**Frame kit for a 111 mm FPV quadcopter with propeller guards**

**Who needs it, and why**
- Hobby pilots who film indoors and close to people.
- They buy a bare frame, fit their own electronics, crash often and repair at the field.
- 5,000 kits a year.

**What it must fit**
- Four motors on a 111 mm diagonal, 2 N of thrust each. Each base has four M2 threads, 2 mm deep, on a 9 mm circle. The shaft clip is 4 mm across and stands 1.5 mm below the base.
- 2.3 inch (58.4 mm) propellers, with their tips 9 to 13 mm above the motor's seat.
- Circuit boards with M2 holes at 16 x 16 or 20 x 20 mm, up to 27 mm square, in a stack up to 20 mm tall.
- A camera 19 mm wide and high, with one M2 screw a side. It reaches 5 mm ahead of the screws and 8 mm behind.
- A 70 g battery, 30 mm wide, on a strap up to 20 mm wide.
- Two receiver aerials, and a 1.13 mm video antenna lead with its plug already on.

**Targets**
- Envelope: 180 mm wide, 150 mm long, 40 mm high.
- Mass: 36 g at most, screws included.
- Payload: 100 g in all, battery included.
- Camera: tilt of 0 to 30 degrees and, when level, at least 5 mm of height, both set without tools.
- Receiver aerials: at least 50 degrees apart, clear of the propellers, the last 30 mm protected.
- One damaged guard can be replaced alone, with one hand tool and no soldering.
- A hard bump against a wall doesn't push a guard into its propeller.
- The loaded craft survives a 1 m drop onto a hard floor.
- Bare solder joints don't short if a board touches the surface that it sits over.

**Design reasoning**

Positions are in mm from the midpoint between the motors: x to the side, y aft. Heights count from the floor.

**1. What flight and a fall ask**

The frame comes to 32.6 g, so the loaded craft weighs 132.6 g, or 1.3 N. Full thrust is 4 x 2 = 8 N, about 6 g. The 0.7 N battery then presses with 0.7 x 8 / 1.3 = 4.3 N. A 1 m drop brings 1.3 N x 1 m = 1.3 J.

**2. Fitting four guards and a camera on a 111 mm diagonal**

A guard for a 58.4 mm propeller comes to 66.1 mm over its lip.

- A square layout puts the motors 78.5 mm apart. The guards' inner edges then lie 39.2 - 33.1 = 6.1 mm from the centreline, and half the camera is 9.5 mm.
- A rectangle at x = 44.1 leaves 11.0 mm. The camera's screw heads reach 12.8 mm.
- With all four motors at x = 46.4, front and rear stand only 60.9 mm apart, and the guards overlap.

So the front pair stands wider, at x = ±46.4, and the rear pair at ±41.8, both 33.7 mm from the middle. The screw heads pass the front guards by 0.5 mm, and front and rear guards clear each other by 67.5 - 66.1 = 1.4 mm.

**3. Boards below, battery above**

A single plate would need the battery behind the boards, where the rear guards leave 17.5 mm for a 30 mm pack. I use two plates on three 25 mm posts. The boards sit between the plates and the battery lies on top. Two nose posts carry the camera, and one tail post carries the aerials.

**4. Plates that bear flight and don't conduct**

Both plates are phenolic laminate: 3 mm below, 1.5 mm above.

- A front arm is 5 mm wide and about 37 mm long from motor to root. Thrust gives 2 x 37 / (5 x 3² / 6) = 10 MPa, where the laminate bears over 100.
- The deck's narrowest section has 25.4 - 10 - 4 = 11.4 mm of material. With the battery's load at one point, the moment is 4.3 x 45 x 42 / 87 = 93 N mm and the stress 22 MPa. The root of the narrow tail strip sees about the same.

The real alternative is carbon and epoxy laminate. An arm of this size, bent to breaking, absorbs about 0.09 J in phenolic (150 MPa, 8 GPa) and 0.22 J in carbon (600 MPa, 50 GPa). Neither reaches 1.3 J if one arm takes the whole fall, and carbon conducts under bare solder joints. I choose an insulator, but this arm is too weak for the drop.

**5. A guard that comes off alone**

One moulding for all four propellers would be scrapped for one crack. Four equal rings can be changed singly, and 20,000 a year justify one mould.

- The ring is polycarbonate. Its hub lies under the motor pad, and three spokes, 3 mm wide, climb outside the pad to the band.
- The arm passes between two spokes, 6 mm below the band. That leaves a way for the motor leads.
- The band leaves 1.6 mm round the propeller.
- Its wall is 1 mm. Another 0.5 mm would add 4 x 2π x 31 x 9 x 0.5 x 0.0012 = 4.2 g and break the 36 g limit.
- A foot under one spoke reaches 4 mm below the hub, so the screw heads stay 2.7 mm off the floor.

**6. Clamping plastic under a motor**

The motor's own four screws hold pad and hub. An M2 x 6 screw passes 1.5 mm of hub and 3 mm of plate, and enters the motor by 1.5 mm of its 2.

At 0.08 N m a screw pulls 0.08 / (0.2 x 0.002) = 200 N. A plain 3.5 mm head would press the hub with 35 MPa. A 5 mm flange bears on 15.8 mm² and gives 13 MPa. Polycarbonate creeps at any stress, and 14 is a usual limit for lasting load at room temperature. The friction factor of 0.2 is a guess and a hot motor lowers that limit, so the clamp isn't yet shown to last. Before release, a lower torque must be set and proved on a hot hub.

A spigot with crush ribs centres the ring in the pad's 4.5 mm bore, and holds it until the motor is on. The spigot fills 0.8 mm of the bore, which leaves 2.2 mm for the shaft clip.

**7. A camera set by hand**

Clamp screws would need a tool, and the guards stand in the way of one. Each nose post carries a TPU sleeve, bored 3.2 mm for the 3.5 mm post, whose squeeze is both guide and brake. A 2 mm tab reaches aft to the camera's screw, 11 mm behind the post. At 30 degrees the camera's lower edge reaches 5 cos 30° + 9.5 sin 30° = 9.1 mm forward, and the post begins at 9.6.

**8. Aerials above the guards**

A TPU holder grips the tail post and aims two nylon tubes aft, 56 degrees apart. Each tube shows 34.5 mm beyond its socket, and its cap passes 3.6 mm above the guards. The video lead snaps through a 0.9 mm slit into an eye, so its plug needn't pass.

**How each piece is made**

- Plates: drilled and routed from sheet in one set-up. Inner corners suit a 2 mm cutter below and a 1.5 mm cutter above.
- Rings: injection moulded in a two-part mould without slides, which asks for draft and for windows open along the pull.
- Posts: aluminium 6061-T6, turned, tapped M2 at both ends, anodised.
- Camera mounts and antenna holder: injection moulded TPU. Side cores form the mounts' bores, and two loose pins form the holder's splayed sockets.
- Tubes: extruded PA6, sawn to 41 mm.
- Bought: 16 flanged M2 x 6 screws with a nylon patch, three M2 x 6, three M2 x 8 and two soft caps. All screws take a 1.3 mm hex key.

**Assembly and repair**

1. Lower each ring outboard of its pad, slide it in under the pad, and press the spigot home with the foot outward.
2. Set the motor on the pad and drive its four screws from below. They go in dry, because locking fluid cracks polycarbonate.
3. Screw the posts on from below with thread lock, kept off the rings.
4. Fit the boards. Run the motor leads along the arms, under the bands.
5. Screw the mounts to the camera, then push them down the nose posts together.
6. Push the holder down the tail post, lead in the aerials, and fit the top plate with its three screws.
7. Push in the tubes over the aerials, then fit the caps. Strap on the battery.

To change a guard, take off the propeller and the four motor screws. Pad and motor pass between two spokes with the leads still soldered.

**Check against the brief**

- Motor, propeller, board, strap and lead fits: met. The strap slots are 22 mm long, and the boards have 25 mm of height. A 27 mm board's corners clear the rear guards by 2.9 mm, and the lowest propeller passes 1.3 mm above the spokes.
- Envelope: met, at 159 x 135 x 36.3 mm, tubes and screw heads included.
- Mass: met by this model, at 32.6 g, but not once its arms and guards are put right.
- Payload of 100 g: met for flight, at 10 MPa in the arms and 22 MPa in the deck.
- Camera tilt: met. At 30 degrees the camera clears posts and sleeves; at 35 it only just clears the posts.
- Camera height: met, with 25 - 19 = 6 mm when level. At 30 degrees about 2 mm remains.
- Grip of the sleeves on the posts, and of the tabs on the camera, after repeated setting: to be tested.
- Aerials: met, at 56 degrees, with 34.5 mm protected.
- Guard replaced alone: met, with one hex key, if the propeller pulls off its shaft by hand.
- Hard bump: missed. The thin band can flex through its 1.6 mm gap, and a propeller that strikes it can throw pieces at people close by. The band must be made stiffer, and proved by bumps against a wall with the propeller turning.
- 1 m drop: missed. An arm that takes the blow alone breaks. Carbon would absorb about two and a half times as much, but it conducts. The bottom plate must change to glass and epoxy laminate, which is tough and insulates, with stouter arms and soft bumpers, and pass drop tests.
- Solder joints: met over the plate. The screws and posts are metal, so boards must stay clear of them.

The model that follows still has the thin guards and the weak arms, and no kit should be sold until both are put right and the motors' clamp is proved. Only 3.4 g is left, and glass and epoxy is about 0.5 g/cm³ heavier than phenolic, so the bottom plate's 6.6 cm³ alone takes about 3.3 g of it. Stouter arms, bumpers and stiffer bands will then pass the limit: may the frame weigh more than 36 g?

design.py (build123d, millimetres) builds the pieces and their assembly, and ends with product, the parts list, where each made piece names the folder of its shop programs. Its other words: bodies: what moves as one, the first standing still; joins: how the copies of a body hold; joints: a tree, each at 0 in the pose drawn; holds_by: the pair that keeps a setting, or hand, or load; stops: copies that meet at the end of a range; order: each copy with the way it comes from, and how far; show: about six seconds of the product at work; hosted: borne by the machine named in part_of; part_of: the larger machine; carries: the load of its use; yearly: how many are made in a year; spec: the ratings, loads, sizes and flows of such a product; turn: leaves its place by turning; tools: tool points with their payload.

FILE: design.py
"""Frame kit of a 111 mm micro FPV quadcopter with four propeller guards.

The origin lies on the floor, midway between the motors; the nose points to -y.
The kit has no motors, boards or camera: the owner fits them to its seats.
"""
from math import atan2, cos, degrees, radians, sin, sqrt, tan

from build123d import *


# Layout
WHEELBASE = 111
FRONT_MOTOR_X, REAR_MOTOR_X = 46.4, 41.8  # the front pair stands wider
MOTOR_Y = sqrt(WHEELBASE**2 - (FRONT_MOTOR_X + REAR_MOTOR_X) ** 2) / 2
FRONT_MOTOR, REAR_MOTOR = (FRONT_MOTOR_X, -MOTOR_Y), (REAR_MOTOR_X, MOTOR_Y)
NOSE_POST_X, NOSE_POST_Y, TAIL_POST_Y = 10.5, -47, 40
POSTS = [(-NOSE_POST_X, NOSE_POST_Y), (NOSE_POST_X, NOSE_POST_Y), (0, TAIL_POST_Y)]
BODY_Y = -2  # middle of the board bay and of the battery deck

# Button head socket screws, ISO 7380 pattern
M2, M2_PITCH, M2_CLEAR = 2, 0.4, 2.2
HEAD_D, HEAD_H, KEY = 3.5, 1.3, 1.3
HEAD_RIM, CROWN_LAND, HEX_DEPTH, TIP_CHAMFER = 0.3, 0.3, 0.9, 0.25
TOP_SCREW_L, BOTTOM_SCREW_L = 6, 8
MOTOR_SCREW_L, FLANGE_D, FLANGE_T = 6, 5, 0.5

# Posts
POST_D, POST_L, POST_CHAMFER = 3.5, 25, 0.2
POST_THREAD, POST_TAP_DRILL, POST_DRILLED, POST_SINK_D = 6.5, 1.6, 8, 2.3


def beside(centre, angle, along, across=0):
    """The point that lies so far along a heading from a centre, and so far to its left."""
    c, s = cos(radians(angle)), sin(radians(angle))
    return centre[0] + along * c - across * s, centre[1] + along * s + across * c


def arm_edge(motor, angle, side, x):
    """The point at x on an arm's rear (side 1) or front (side -1) edge."""
    return x, motor[1] + (x - motor[0]) * tan(radians(angle)) + side * ARM_W / 2 / cos(radians(angle))


# Bottom plate
BOTTOM_T, EDGE_CHAMFER = 3, 0.3
ARM_W, FRONT_ARM_ANGLE, REAR_ARM_ANGLE, NECK_R = 5, -25, 32, 4
EAR_R, EAR_CORNER_R = 2.3, 2.2  # round each post
EAR_IN, EAR_OUT, EAR_TIP = NOSE_POST_X - EAR_R, NOSE_POST_X + EAR_R, NOSE_POST_Y - EAR_R
NOSE_HALF, BAY_HALF, TAIL_HALF = 7.5, 10.5, 2.9
BOTTOM_OUTLINE = [  # the +x half from nose to tail: x, y, corner radius
    (EAR_IN, -39.4, 7), (EAR_IN, EAR_TIP, EAR_CORNER_R), (EAR_OUT, EAR_TIP, EAR_CORNER_R), (EAR_OUT, -43.2, 8), (NOSE_HALF, -35.6, 9),
    (*arm_edge(FRONT_MOTOR, FRONT_ARM_ANGLE, -1, NOSE_HALF), 8.5),
    (*beside(FRONT_MOTOR, FRONT_ARM_ANGLE, 0, -ARM_W / 2), 0), (*beside(FRONT_MOTOR, FRONT_ARM_ANGLE, 0, ARM_W / 2), 0),
    (*arm_edge(FRONT_MOTOR, FRONT_ARM_ANGLE, 1, 12.9), 4), (12.2, -11, 3), (BAY_HALF, -9, 3),
    (BAY_HALF, 5, 3), (12.4, 7, 3), (*arm_edge(REAR_MOTOR, REAR_ARM_ANGLE, -1, 13.2), 4),
    (*beside(REAR_MOTOR, REAR_ARM_ANGLE, 0, -ARM_W / 2), 0), (*beside(REAR_MOTOR, REAR_ARM_ANGLE, 0, ARM_W / 2), 0),
    (*arm_edge(REAR_MOTOR, REAR_ARM_ANGLE, 1, TAIL_HALF), 6.3), (EAR_R, TAIL_POST_Y + EAR_R, EAR_CORNER_R),
]
STACK_PATTERNS = (16, 20)  # the standard 16 x 16 and 20 x 20 M2 flight controller mounts
BAY_HOLE_D = 10
NOSE_HOLE_D, NOSE_HOLE_Y = 6.5, -32.7
OVAL_AT, OVAL_L, OVAL_W, OVAL_ANGLE = (4.6, -19.7), 7.7, 5.8, 72
LEAF = [(-2.4, 2.3, 1.1), (1.7, 1.6, 3), (2.7, -2.2, 1.2), (-1.7, -2, 2.2)]  # a small lightening hole: x, y, corner radius
BOTTOM_LEAF_AT = (4.5, 12.2)

# Motor pads: the standard seat of 11xx motors, four M2 screws on a 9 mm circle.
PAD_D, PAD_ANGLE, PAD_BORE, MOTOR_PCD = 14.4, 30, 4.5, 9
SCALLOP_R, SCALLOP_AT = 3.6, 8.3
PADS = [  # centre, heading
    (FRONT_MOTOR, -PAD_ANGLE), ((-FRONT_MOTOR_X, -MOTOR_Y), 180 + PAD_ANGLE),
    (REAR_MOTOR, PAD_ANGLE), ((-REAR_MOTOR_X, MOTOR_Y), 180 - PAD_ANGLE),
]
MOTOR_HOLES = [beside(centre, heading + turn, MOTOR_PCD / 2) for centre, heading in PADS for turn in range(45, 360, 90)]

# Top plate
TOP_T, WAIST_HALF, DECK_HALF, TOP_TAIL_R = 1.5, 7.6, 12.7, 2.2
TOP_OUTLINE = [  # the +x half from nose to tail: x, y, corner radius
    (EAR_IN, -37.2, 8), (EAR_IN, EAR_TIP, EAR_CORNER_R), (EAR_OUT, EAR_TIP, EAR_CORNER_R), (EAR_OUT, -44.5, 10),
    (WAIST_HALF, -32.8, 14), (WAIST_HALF, -25.4, 14), (DECK_HALF, -15.8, 12), (DECK_HALF, 9.8, 2.2),
    (7.6, 12.3, 1.2), (6.6, 16.3, 4), (2.8, 18.2, 2.5), (TOP_TAIL_R, TAIL_POST_Y + TOP_TAIL_R, 2.1),
]
DECK_HOLE_D = 10
WAIST_HOLE_D, WAIST_HOLE_Y = 7, -29.7
STRAP_X, STRAP_L, STRAP_W, STRAP_R = 10, 22, 2, 0.9  # for a battery strap up to 20 wide
TOP_LEAF_AT = (4.4, 10.4)

# Guard ring, for a 2.3 inch (58.4 mm) propeller; heights count from the hub's upper face
HUB_D, HUB_T, HUB_BORE, HUB_BLEND = 14, 1.5, 2.5, 4
SPIGOT_D, SPIGOT_H, SPIGOT_CHAMFER = PAD_BORE - 0.2, 0.8, 0.3  # centres the ring in the pad's bore
RIBS, RIB_D, RIB_CRUSH = 6, 0.8, 0.1  # crush ribs on the spigot keep the ring on its pad until the motor is screwed on
HUB_HOLE_D = 2.3  # the motor's four M2 screws clock the ring: foot outward, the arm between two spokes
SPOKES, SPOKE_W, SPOKE_DEPTH, SPOKE_BLEND, SPOKE_EDGE_R = 3, 3, 1.7, 1.5, 0.25
SPOKE_FROM, SPOKE_TO, KNEE_SHIFT, KNEE_R = 10, 29.4, 0.4, 1.5  # radii between which a spoke climbs
LEDGE_R, BAND_R, BAND_Z, BAND_STRAIGHT = 30.2, 30.7, 9, 6.6
BAND_WALL = 1
DRAFT, BAND_DRAFT, LIP_BEND_R, LIP_FLARE = 1, 2, 2, 55
FOOT_H, FOOT_IN, FOOT_SOLE, FOOT_RAKE, FOOT_W, FOOT_R = 5.5, 8.4, 2.6, 22, 2.8, 0.6
DIMPLE_AT, DIMPLE_D, DIMPLE_DEPTH = 7.5, 2.6, 0.2  # ejector pads at the spokes' roots
MARK_AT, MARK_D, MARK_DEPTH = 28, 1.7, 0.1  # ejector marks at the spokes' outer ends
LEDGE_Z = BAND_Z + SPOKE_DEPTH
SPOKE_SLOPE = degrees(atan2(LEDGE_Z, SPOKE_TO - SPOKE_FROM))

# Camera mounts: the standard seat of a 19 mm micro camera, one M2 button head screw a side.
# They are screwed to the camera first, and go down the posts with it; the heads pass inside the guards' lips.
CAMERA_W, CAMERA_HEIGHT = 19, 13.5
CAMERA_PIVOT = 11  # a camera's face, up to 5 ahead of its screws, clears posts and sleeves at 35 degrees of tilt
TAB_L = CAMERA_PIVOT + 2
SLEEVE_D, SLEEVE_H, TAB_BLEND, TAB_END_R, LEAD_IN = 5.3, 6, 1.5, 2.8, 0.3
SQUEEZE = 0.3  # by which a soft bore is smaller than what it grips
SLEEVE_BORE = POST_D - SQUEEZE
TAB_T = 2 * NOSE_POST_X - CAMERA_W

# Antenna tubes (stock 3 x 2 tube) and their caps
TUBE_D, TUBE_L = 3, 41
CAP_D, CAP_L, CAP_R = 4.4, 14.5, 1.8
CAP_BEAD_D, CAP_BEAD_R = 4.6, 0.4  # the rim that dipping leaves at the mouth
TUBE_BORE, CAP_END = 2, 1.5
TUBE_SEAT = TUBE_D - SQUEEZE

# Antenna holder; its origin is where the post passes the plane of the tubes
V_HALF, SOCKET_MOUTH, SOCKET_D, SOCKET_L = 28, (7, -4), 4.6, 7.5
SOCKET_DEPTH = 6.5  # the tube stops on a shoulder, and the aerial wire passes it
HOLDER_UP, HOLDER_DOWN, WEB_T, WEB_FRONT = 4, 6.5, 2, -6
BOSS_D, BOSS_L, BOSS_R = 5.4, 5, 0.8
COAX_D, COAX_AT = 1.4, 3.4  # an eye for the video antenna's 1.13 mm coaxial lead
COAX_SLIT = 0.9  # the lead snaps in from behind, so that its plug needn't pass the eye

# Heights above the floor
BOTTOM_Z = FOOT_H
POST_Z = BOTTOM_Z + BOTTOM_T
TOP_Z = POST_Z + POST_L
CAMERA_Z = POST_Z + CAMERA_HEIGHT
ANTENNA_Z = TOP_Z - HOLDER_UP


def both_sides(half):
    """The corners of the +x half, followed by their mirror images."""
    return half + [(-x, y, r) for x, y, r in reversed(half)]


def rounded_polygon(corners):
    """A sketch through corners (x, y, radius)."""
    with BuildSketch(mode=Mode.PRIVATE) as shape:
        Polygon(*[(x, y) for x, y, _ in corners], align=None)
        for x, y, r in corners:
            if r:
                fillet(shape.vertices().sort_by_distance((x, y, 0))[0], r)
    return shape.sketch


def leaf_pair(at):
    """Two small lightening holes, one the mirror image of the other."""
    right = [(at[0] + x, at[1] + y, r) for x, y, r in LEAF]
    return [rounded_polygon(right), rounded_polygon([(-x, y, r) for x, y, r in reversed(right)])]


def make_bottom_plate():
    body, leaves = rounded_polygon(both_sides(BOTTOM_OUTLINE)), leaf_pair(BOTTOM_LEAF_AT)
    centres = [centre for centre, _ in PADS]
    arms = (FRONT_MOTOR, FRONT_ARM_ANGLE), (REAR_MOTOR, REAR_ARM_ANGLE)
    necks = [beside(motor, angle, -sqrt(PAD_D**2 - ARM_W**2) / 2, side * ARM_W / 2) for motor, angle in arms for side in (1, -1)]
    necks += [(-x, y) for x, y in necks]
    with BuildPart() as plate:
        with BuildSketch() as outline:
            add(body)
            with Locations(*centres):
                Circle(PAD_D / 2)
            for neck in necks:
                fillet(outline.vertices().sort_by_distance((*neck, 0))[0], NECK_R)
            with Locations(*[beside(centre, heading + turn, SCALLOP_AT) for centre, heading in PADS for turn in (-90, 0, 90)]):
                Circle(SCALLOP_R, mode=Mode.SUBTRACT)
        extrude(amount=BOTTOM_T)
        chamfer(plate.edges().group_by(Axis.Z)[-1], EDGE_CHAMFER)
        with BuildSketch():  # lightening holes
            with Locations((0, BODY_Y)):
                Circle(BAY_HOLE_D / 2)
            with Locations((0, NOSE_HOLE_Y)):
                Circle(NOSE_HOLE_D / 2)
            for side in (1, -1):
                with Locations((side * OVAL_AT[0], OVAL_AT[1])):
                    SlotOverall(OVAL_L, OVAL_W, rotation=side * OVAL_ANGLE)
            add(leaves)
        extrude(amount=BOTTOM_T, mode=Mode.SUBTRACT)
        with Locations(*centres):
            Hole(PAD_BORE / 2)
        with Locations(*MOTOR_HOLES, *POSTS):
            Hole(M2_CLEAR / 2)
        for pitch in STACK_PATTERNS:
            with Locations((0, BODY_Y)), GridLocations(pitch, pitch, 2, 2):
                Hole(M2_CLEAR / 2)
    return plate.part


def make_top_plate():
    outline, leaves = rounded_polygon(both_sides(TOP_OUTLINE)), leaf_pair(TOP_LEAF_AT)
    with BuildPart() as plate:
        extrude(outline, amount=TOP_T)
        chamfer(plate.edges().group_by(Axis.Z)[-1], EDGE_CHAMFER)
        with BuildSketch():  # strap slots and lightening holes
            with Locations((0, BODY_Y)):
                Circle(DECK_HOLE_D / 2)
                with GridLocations(2 * STRAP_X, 0, 2, 1):
                    RectangleRounded(STRAP_W, STRAP_L, STRAP_R)
            with Locations((0, WAIST_HOLE_Y)):
                Circle(WAIST_HOLE_D / 2)
            add(leaves)
        extrude(amount=TOP_T, mode=Mode.SUBTRACT)
        with Locations(*POSTS):
            Hole(M2_CLEAR / 2)
    return plate.part


def ring_underside():
    """The ring's section from the axis, under hub and spokes and up the band's outside, to the widest line of the lip."""
    with BuildLine(mode=Mode.PRIVATE) as line:
        heel = (BAND_R + BAND_WALL, BAND_Z)
        FilletPolyline((0, -HUB_T), (SPOKE_FROM + KNEE_SHIFT, -HUB_T), (SPOKE_TO + KNEE_SHIFT, BAND_Z), heel, radius=KNEE_R)
        band = PolarLine(heel, BAND_STRAIGHT, 90 - BAND_DRAFT)
        flare = JernArc(band @ 1, band % 1, LIP_BEND_R, -LIP_FLARE)
        JernArc(flare @ 1, flare % 1, BAND_WALL / 2, LIP_FLARE + BAND_DRAFT)
    return line.wire()


def make_guard_ring():
    underside = ring_underside()
    with BuildPart() as ring:
        with BuildSketch(Plane.XZ) as section:  # a dish that rises from the hub to the band and its flared lip
            with BuildLine():
                add(underside)
                rim = JernArc(underside.vertices().sort_by(Axis.X)[-1], (0, 1), BAND_WALL / 2, 180 - LIP_FLARE - BAND_DRAFT)
                flare = JernArc(rim @ 1, rim % 1, LIP_BEND_R + BAND_WALL, LIP_FLARE)
                band = Line(flare @ 1, (BAND_R + SPOKE_DEPTH * tan(radians(BAND_DRAFT)), LEDGE_Z))
                FilletPolyline(band @ 1, (SPOKE_TO, LEDGE_Z), (SPOKE_FROM, 0), (0, 0), radius=KNEE_R)
                Line((0, 0), (0, -HUB_T))
            make_face()
            fillet(section.vertices().sort_by_distance((BAND_R, LEDGE_Z, 0))[0], SPOKE_EDGE_R)
        revolve(axis=Axis.Z)
        with BuildSketch(Plane.XY.offset(LEDGE_Z)) as windows:  # what they leave are the spokes and the ledge
            Circle(LEDGE_R)
            Circle(HUB_D / 2, mode=Mode.SUBTRACT)
            with PolarLocations(0, SPOKES):
                Rectangle(BAND_R, SPOKE_W, align=(Align.MIN, Align.CENTER), mode=Mode.SUBTRACT)
            fillet(windows.vertices().sort_by_distance((0, 0, 0))[-2 * SPOKES :], SPOKE_BLEND)
            fillet(windows.vertices().sort_by_distance((0, 0, 0))[: 2 * SPOKES], HUB_BLEND)
        extrude(amount=-(LEDGE_Z + 2 * HUB_T), taper=DRAFT, mode=Mode.SUBTRACT)
        walls = [edge for face in ring.faces() if 0 < face.normal_at().Z < sin(radians(2 * DRAFT)) and face.center().Z < LEDGE_Z for edge in face.edges()]
        tops = [edge for face in ring.faces() if face.normal_at().Z > 0.5 and face.center().Z < LEDGE_Z + 0.1 for edge in face.edges()]
        fillet([edge for edge in walls if edge in tops], SPOKE_EDGE_R)
        with BuildPart() as foot:  # the landing foot, under the first spoke
            with BuildSketch(Plane.XZ) as fin:
                toe, root = FOOT_IN + FOOT_SOLE, HUB_T / 2  # its root lies within the spoke
                outer_root = (toe + (FOOT_H + root) * tan(radians(FOOT_RAKE)), root)
                inner_root = (FOOT_IN - (FOOT_H - root) * tan(radians(BAND_DRAFT)), -root)
                Polygon((FOOT_IN, -FOOT_H), (toe, -FOOT_H), outer_root, (SPOKE_FROM, -root), inner_root, align=None)
                fillet(fin.vertices().group_by(Axis.Y)[0], FOOT_R)
            extrude(amount=FOOT_W / 2, both=True)
            draft(foot.faces().filter_by(Axis.Y), Plane.XY, -DRAFT)
        fillet([ring.edges().sort_by_distance(near)[0] for near in ((FOOT_IN, 0, -HUB_T), (outer_root[0], 0, 0))], FOOT_R)
        with BuildSketch(Plane.XZ) as spigot:
            Trapezoid(SPIGOT_D, SPIGOT_H, 90 - DRAFT, align=(Align.CENTER, Align.MIN))
            chamfer(spigot.vertices().group_by(Axis.Y)[-1], SPIGOT_CHAMFER)
            split(bisect_by=Plane.YZ)
        revolve(axis=Axis.Z)
        with BuildPart() as ribs:  # crush ribs round the spigot
            with PolarLocations((PAD_BORE + RIB_CRUSH - RIB_D) / 2, RIBS):
                Cylinder(RIB_D / 2, SPIGOT_H, align=(Align.CENTER, Align.CENTER, Align.MIN))
            chamfer(ribs.edges().group_by(Axis.Z)[-1], SPIGOT_CHAMFER)
        with BuildSketch(Plane.XY.offset(SPIGOT_H)):  # the motor's screw pattern and the bore under its shaft
            Circle(HUB_BORE / 2)
            with PolarLocations(MOTOR_PCD / 2, 4, start_angle=45):
                Circle(HUB_HOLE_D / 2)
        extrude(amount=-HUB_T - SPIGOT_H, taper=DRAFT, mode=Mode.SUBTRACT)
        with PolarLocations(DIMPLE_AT, SPOKES - 1, start_angle=360 / SPOKES, angular_range=360 * (SPOKES - 1) / SPOKES):
            Cylinder(DIMPLE_D / 2, 2 * DIMPLE_DEPTH, mode=Mode.SUBTRACT)
        on_spoke = Pos(MARK_AT, 0, (MARK_AT - SPOKE_FROM) * tan(radians(SPOKE_SLOPE))) * Rot(0, -SPOKE_SLOPE, 0)
        with BuildSketch(*[Plane(Rot(0, 0, k * 360 / SPOKES) * on_spoke) for k in range(SPOKES)]):
            Circle(MARK_D / 2)
        extrude(amount=MARK_DEPTH, dir=(0, 0, 1), both=True, mode=Mode.SUBTRACT)
    return ring.part


def make_post():
    with BuildPart() as post:
        Cylinder(POST_D / 2, POST_L, align=(Align.CENTER, Align.CENTER, Align.MIN))
        chamfer(post.edges().filter_by(GeomType.CIRCLE), POST_CHAMFER)
        for end in (Plane.XY.offset(POST_L), Plane.XY.reverse()):
            with Locations(end):
                CounterSinkHole(M2 / 2, POST_SINK_D / 2, depth=POST_THREAD, counter_sink_angle=90)
                Hole(POST_TAP_DRILL / 2, depth=POST_DRILLED)
    return post.part


def make_camera_mount():
    with BuildPart() as mount:
        with BuildSketch() as plan:
            Circle(SLEEVE_D / 2)
            Rectangle(TAB_T, TAB_L, align=(Align.CENTER, Align.MIN))
            fillet(plan.vertices().group_by(Axis.Y)[-2], TAB_BLEND)
        extrude(amount=SLEEVE_H / 2, both=True)
        fillet(mount.edges().filter_by(Axis.X).group_by(Axis.Y)[-1], TAB_END_R)
        with Locations(Plane.YZ), Locations((CAMERA_PIVOT, 0)):
            Hole(M2_CLEAR / 2)
        Hole(SLEEVE_BORE / 2)
        chamfer(mount.edges().filter_by(GeomType.CIRCLE).filter_by(lambda e: abs(2 * e.radius - SLEEVE_BORE) < 0.01), LEAD_IN)
    return mount.part


def socket_plane(side):
    """The mouth of the antenna socket on the +x (1) or -x (-1) side; its normal points out along the tube."""
    return Plane(origin=(side * SOCKET_MOUTH[0], SOCKET_MOUTH[1], 0), x_dir=(0, 0, 1), z_dir=(*beside((0, 0), 90 - side * V_HALF, 1), 0))


def make_socket_core(side):
    """The room inside a socket: a lead-in, the tube's seat and the way for the wire."""
    seat, wire = TUBE_SEAT / 2, TUBE_BORE / 2
    with BuildPart() as core:
        with BuildSketch(Plane.XZ):
            Polygon((0, 0), (0, -SOCKET_L), (wire, -SOCKET_L), (wire, -SOCKET_DEPTH), (seat, -SOCKET_DEPTH), (seat, -LEAD_IN), (seat + LEAD_IN, 0), align=None)
        revolve(axis=Axis.Z)
    return socket_plane(side) * core.part


def make_antenna_holder():
    cores = [make_socket_core(side) for side in (1, -1)]
    with BuildPart() as holder:
        with BuildSketch():  # sleeve
            Circle(SLEEVE_D / 2)
        extrude(amount=HOLDER_UP, taper=DRAFT)
        with BuildSketch():
            Circle(SLEEVE_D / 2)
        extrude(amount=-HOLDER_DOWN, taper=DRAFT)
        with BuildSketch():  # the web between sleeve and sockets
            inner_end = beside(SOCKET_MOUTH, 90 - V_HALF, -SOCKET_L)
            apex = beside(SOCKET_MOUTH, 180 - V_HALF, SOCKET_MOUTH[0] / cos(radians(V_HALF)))
            Polygon((0, WEB_FRONT), inner_end, SOCKET_MOUTH, apex, align=None)
            mirror(about=Plane.YZ)
        extrude(amount=WEB_T)
        with BuildSketch(socket_plane(1), socket_plane(-1)):
            Circle(SOCKET_D / 2)
        extrude(amount=-SOCKET_L)
        with BuildSketch(Plane.XZ.offset(-SLEEVE_BORE / 4)):  # boss behind the post
            Circle(BOSS_D / 2)
        extrude(amount=SLEEVE_BORE / 4 - BOSS_L)
        fillet(holder.edges().group_by(Axis.Y)[-1], BOSS_R)
        add(cores, mode=Mode.SUBTRACT)
        Hole(SLEEVE_BORE / 2)
        chamfer(holder.edges().group_by(Axis.Z)[0].sort_by(SortBy.RADIUS)[0], LEAD_IN)
        with BuildSketch():  # the eye, its slit and the slit's lead-in
            with Locations((0, COAX_AT)):
                Circle(COAX_D / 2)
                Rectangle(COAX_SLIT, BOSS_L - COAX_AT, align=(Align.CENTER, Align.MIN))
            with Locations((0, BOSS_L)):
                Trapezoid(COAX_SLIT + 2 * LEAD_IN, LEAD_IN, 45, rotation=180, align=(Align.CENTER, Align.MIN))
        extrude(amount=BOSS_D, both=True, mode=Mode.SUBTRACT)
    return holder.part


def make_antenna_tube():
    with BuildPart() as tube:
        with BuildSketch():
            Circle(TUBE_D / 2)
            Circle(TUBE_BORE / 2, mode=Mode.SUBTRACT)
        extrude(amount=TUBE_L)
    return tube.part


def make_tube_cap():
    """The origin lies where the tube's end bottoms."""
    with BuildPart() as cap:
        with BuildSketch(Plane.XY.offset(CAP_END)):
            Circle(CAP_D / 2)
        extrude(amount=-CAP_L)
        fillet(cap.edges().sort_by(Axis.Z)[-1], CAP_R)
        with Locations((0, 0, CAP_END - CAP_L + CAP_BEAD_R / 2)):
            Torus(CAP_BEAD_D / 2 - CAP_BEAD_R, CAP_BEAD_R)
        with BuildSketch():
            Circle(TUBE_SEAT / 2)
        extrude(amount=-CAP_L, mode=Mode.SUBTRACT)
    return cap.part


def make_screw(length, flanged=False):
    with BuildPart() as screw:
        with BuildSketch(Plane.XZ):
            with BuildLine():
                crown, rim = (KEY / 2 + CROWN_LAND, HEAD_H), (HEAD_D / 2, HEAD_RIM)
                Polyline(crown, (0, HEAD_H), (0, -length), (M2 / 2 - TIP_CHAMFER, -length), (M2 / 2, TIP_CHAMFER - length), (M2 / 2, 0), (HEAD_D / 2, 0), rim)
                RadiusArc(crown, rim, HEAD_D / 2)
            make_face()
            if flanged:
                Rectangle(FLANGE_D / 2, FLANGE_T, align=Align.MIN)
        revolve(axis=Axis.Z)
        with BuildSketch(Plane.XY.offset(HEAD_H)):
            RegularPolygon(KEY / 2, 6, major_radius=False)
        extrude(amount=-HEX_DEPTH, mode=Mode.SUBTRACT)
    return screw.part


if __name__ == "__main__":
    ring, post, mount, tube, cap = make_guard_ring(), make_post(), make_camera_mount(), make_antenna_tube(), make_tube_cap()
    top_screw, bottom_screw, motor_screw = make_screw(TOP_SCREW_L), make_screw(BOTTOM_SCREW_L), make_screw(MOTOR_SCREW_L, flanged=True)
    holder_at, from_below = Pos(0, TAIL_POST_Y, ANTENNA_Z), Rot(180, 0, 0)
    tube_seats = [holder_at * socket_plane(side).location * Pos(0, 0, -SOCKET_DEPTH) for side in (-1, 1)]
    assembly = Compound(children=[
        Pos(0, 0, BOTTOM_Z) * make_bottom_plate(),  # Bottom plate-1
        Pos(0, 0, TOP_Z) * make_top_plate(),  # Top plate-1
        *[Pos(*centre, BOTTOM_Z) * Rot(0, 0, heading) * ring for centre, heading in PADS],  # Guard ring
        *[Pos(x, y, POST_Z) * post for x, y in POSTS],  # Post
        *[Pos(x, y, CAMERA_Z) * mount for x, y in POSTS[:2]],  # Camera mount
        holder_at * make_antenna_holder(),  # Antenna holder-1
        *[seat * tube for seat in tube_seats],  # Antenna tube
        *[seat * Pos(0, 0, TUBE_L) * cap for seat in tube_seats],  # Tube cap
        *[Pos(x, y, TOP_Z + TOP_T) * top_screw for x, y in POSTS],  # Top screw
        *[Pos(x, y, BOTTOM_Z) * from_below * bottom_screw for x, y in POSTS],  # Bottom screw
        *[Pos(x, y, BOTTOM_Z - HUB_T) * from_below * motor_screw for x, y in MOTOR_HOLES],  # Motor screw
    ])


def copies(name, count):
    return [f"{name}-{k + 1}" for k in range(count)]


def button_screw(length, extras):
    thread = {"male": True, "d": M2, "pitch": M2_PITCH, "from": [0, 0, 0], "to": [0, 0, -length]}
    return {"bought": f"button head socket screw M{M2}x{length}, class 10.9, {extras}", "material": "bolt steel 23MnB4", "finish": "blackened steel", "threads": [thread]}


PLATE_MATERIAL = "phenolic laminate"
SOFT_MATERIAL = "TPU"
POST_THREADS = [{"male": False, "d": M2, "pitch": M2_PITCH, "from": [0, 0, a], "to": [0, 0, b]} for a, b in ((0, POST_THREAD), (POST_L, POST_L - POST_THREAD))]
MOUNT_DOWN, MOUNT_UP = SLEEVE_H / 2 - CAMERA_HEIGHT, POST_L - CAMERA_HEIGHT - SLEEVE_H / 2
MOUNT_IN, MOUNT_OUT = 228, 8  # the tab meets the guard ring beside it; slid up above the rings it turns all round
MOUNT_TOE_IN = 13  # toed in so far, the tabs' eyes stand 14 apart, the width of a nano camera
MOUNTS = [("right mount", 1, [-MOUNT_IN, MOUNT_OUT]), ("left mount", 2, [-MOUNT_OUT, MOUNT_IN])]  # as the pilot sees them
RING_SLIP = 18  # a ring comes down this far beyond its pad, and slides in under it

product = {
    "name": "111 mm micro FPV quadcopter frame kit with propeller guards",
    "yearly": 5000,
    "part_of": "FPV quadcopter",
    "pieces": {
        "Bottom plate": {"folder": "bottom_plate", "material": PLATE_MATERIAL, "finish": "#303237 plastic"},
        "Top plate": {"folder": "top_plate", "material": PLATE_MATERIAL, "finish": "#303237 plastic"},
        "Guard ring": {"folder": "guard_ring", "material": "PC", "finish": "#14161d gloss plastic"},
        "Post": {"folder": "post", "material": "aluminium 6061-T6", "finish": "#1f2025 anodised", "threads": POST_THREADS},
        "Camera mount": {"folder": "camera_mount", "material": SOFT_MATERIAL, "finish": "black rubber"},
        "Antenna holder": {"folder": "antenna_holder", "material": SOFT_MATERIAL, "finish": "black rubber"},
        "Antenna tube": {"folder": "antenna_tube", "material": "PA6", "finish": "black plastic"},
        "Tube cap": {"bought": "soft vinyl end cap for 3 mm tube, 13 deep", "material": "TPE", "finish": "black plastic", "grams": 0.15},  # TPE stands for soft PVC
        "Top screw": button_screw(TOP_SCREW_L, "with thread lock"),
        "Bottom screw": button_screw(BOTTOM_SCREW_L, "with thread lock"),
        # Their threads are in the motors' bases. They go in dry: locking fluid would crack the ring.
        "Motor screw": {**button_screw(MOTOR_SCREW_L, f"with {FLANGE_D} mm flange and nylon locking patch"), "hosted": True},
    },
    "bodies": {
        "frame": ["Bottom plate-1"],
        **{name: [f"Camera mount-{k}"] for name, k, _ in MOUNTS},
    },
    "joins": [
        *[[ring, "Bottom plate-1", "press"] for ring in copies("Guard ring", 4)],  # the spigot's ribs; the motor screws carry the loads of flight
        ["Antenna holder-1", "Post-3", "press"],  # a soft sleeve, which a firm hand can still turn and slide
        *[[tube, "Antenna holder-1", "press"] for tube in copies("Antenna tube", 2)],
        *[[cap, tube, "press"] for cap, tube in zip(copies("Tube cap", 2), copies("Antenna tube", 2))],
    ],
    # The camera's height and width are set by hand, and stay set because the soft sleeves squeeze the posts.
    # Its tilt of 0 to 35 degrees turns on the camera's own two screws in the tabs, and moves no piece of the kit.
    "joints": [
        {"name": name, "type": "turn-slide", "on": "frame", "moves": name, "at": [*POSTS[k - 1], CAMERA_Z], "axis": [0, 0, 1],
         "range": {"slide": [MOUNT_DOWN, MOUNT_UP], "turn": turn}, "holds_by": [f"Camera mount-{k}", f"Post-{k}"]}
        for name, k, turn in MOUNTS
    ],
    "stops": [
        *[{"joint": f"{name}.slide", "at": end, "between": [f"Camera mount-{k}", plate]}
          for name, k, _ in MOUNTS for end, plate in ((MOUNT_DOWN, "Bottom plate-1"), (MOUNT_UP, "Top plate-1"))],
        *[{"joint": f"{name}.turn", "at": end, "between": [f"Camera mount-{k}", ring]}
          for (name, k, turn), ring in zip(MOUNTS, ("Guard ring-2", "Guard ring-1")) for end in turn],
    ],
    "order": [
        {"put": ["Bottom plate-1"]},
        *[step for k, (_, heading) in enumerate(PADS) for step in (
            {"put": [f"Guard ring-{k + 1}"], "path": [[0, 0, -2 * SPIGOT_H], [*beside((0, 0), heading, RING_SLIP), 0], [0, 0, 30]]},
            {"put": copies("Motor screw", len(MOTOR_HOLES))[4 * k : 4 * k + 4], "from": [0, 0, -1], "travel": 12},
        )],
        {"put": copies("Post", 3), "from": [0, 0, 1], "travel": 30},
        {"put": copies("Bottom screw", 3), "from": [0, 0, -1], "travel": 15},
        {"put": copies("Camera mount", 2), "from": [0, 0, 1], "travel": 20},
        {"put": ["Antenna holder-1"], "from": [0, 0, 1], "travel": 15},
        {"put": ["Top plate-1"], "from": [0, 0, 1], "travel": 10},
        {"put": copies("Top screw", 3), "from": [0, 0, 1], "travel": 12},
        *[{"put": [f"{name}-{k + 1}"], "from": [*beside((0, 0), 90 - side * V_HALF, 1), 0], "travel": 20}
          for name in ("Antenna tube", "Tube cap") for k, side in enumerate((-1, 1))],
    ],
    "show": [
        {"move": {f"{name}.slide": MOUNT_UP for name, _, _ in MOUNTS}, "seconds": 1.2},
        {"move": {f"{name}.slide": MOUNT_DOWN for name, _, _ in MOUNTS}, "seconds": 1.8},
        {"move": {f"{name}.slide": 0 for name, _, _ in MOUNTS}, "seconds": 1.2},
        {"move": {"right mount.turn": -MOUNT_TOE_IN, "left mount.turn": MOUNT_TOE_IN}, "seconds": 0.9},
        {"move": {f"{name}.turn": 0 for name, _, _ in MOUNTS}, "seconds": 0.9},
    ],
    # No drives or cables: the kit is sold without them. Motor leads run along the arms, under the rings' bands,
    # to a stack on the board patterns; the pack is strapped to the deck, and the aerials run aft into the tubes.
    "tools": [{"on": "Top plate-1", "at": [0, BODY_Y, TOP_Z + TOP_T], "payload_kg": 0.1}],  # all that the owner adds; only the pack lies on the deck
    "carries": [{"on": ["Top plate-1"], "newtons": 0.7}],  # a 4-cell 650 mAh pack
    "spec": {
        "grams": 32.6,
        "mates": [["Bottom plate-1", f"holes {pitch}"] for pitch in STACK_PATTERNS] + [["Bottom plate-1", f"PCD {MOTOR_PCD}"]],
        "loads": [
            *[{"on": "Bottom plate-1", "newtons": 2, "way": [0, 0, 1], "at": [*centre, POST_Z]} for centre, _ in PADS],  # each motor's full thrust
            {"on": "Top plate-1", "newtons": 4.3, "way": [0, 0, -1]},  # the pack, at the 6 g of that thrust
        ],
    },
}
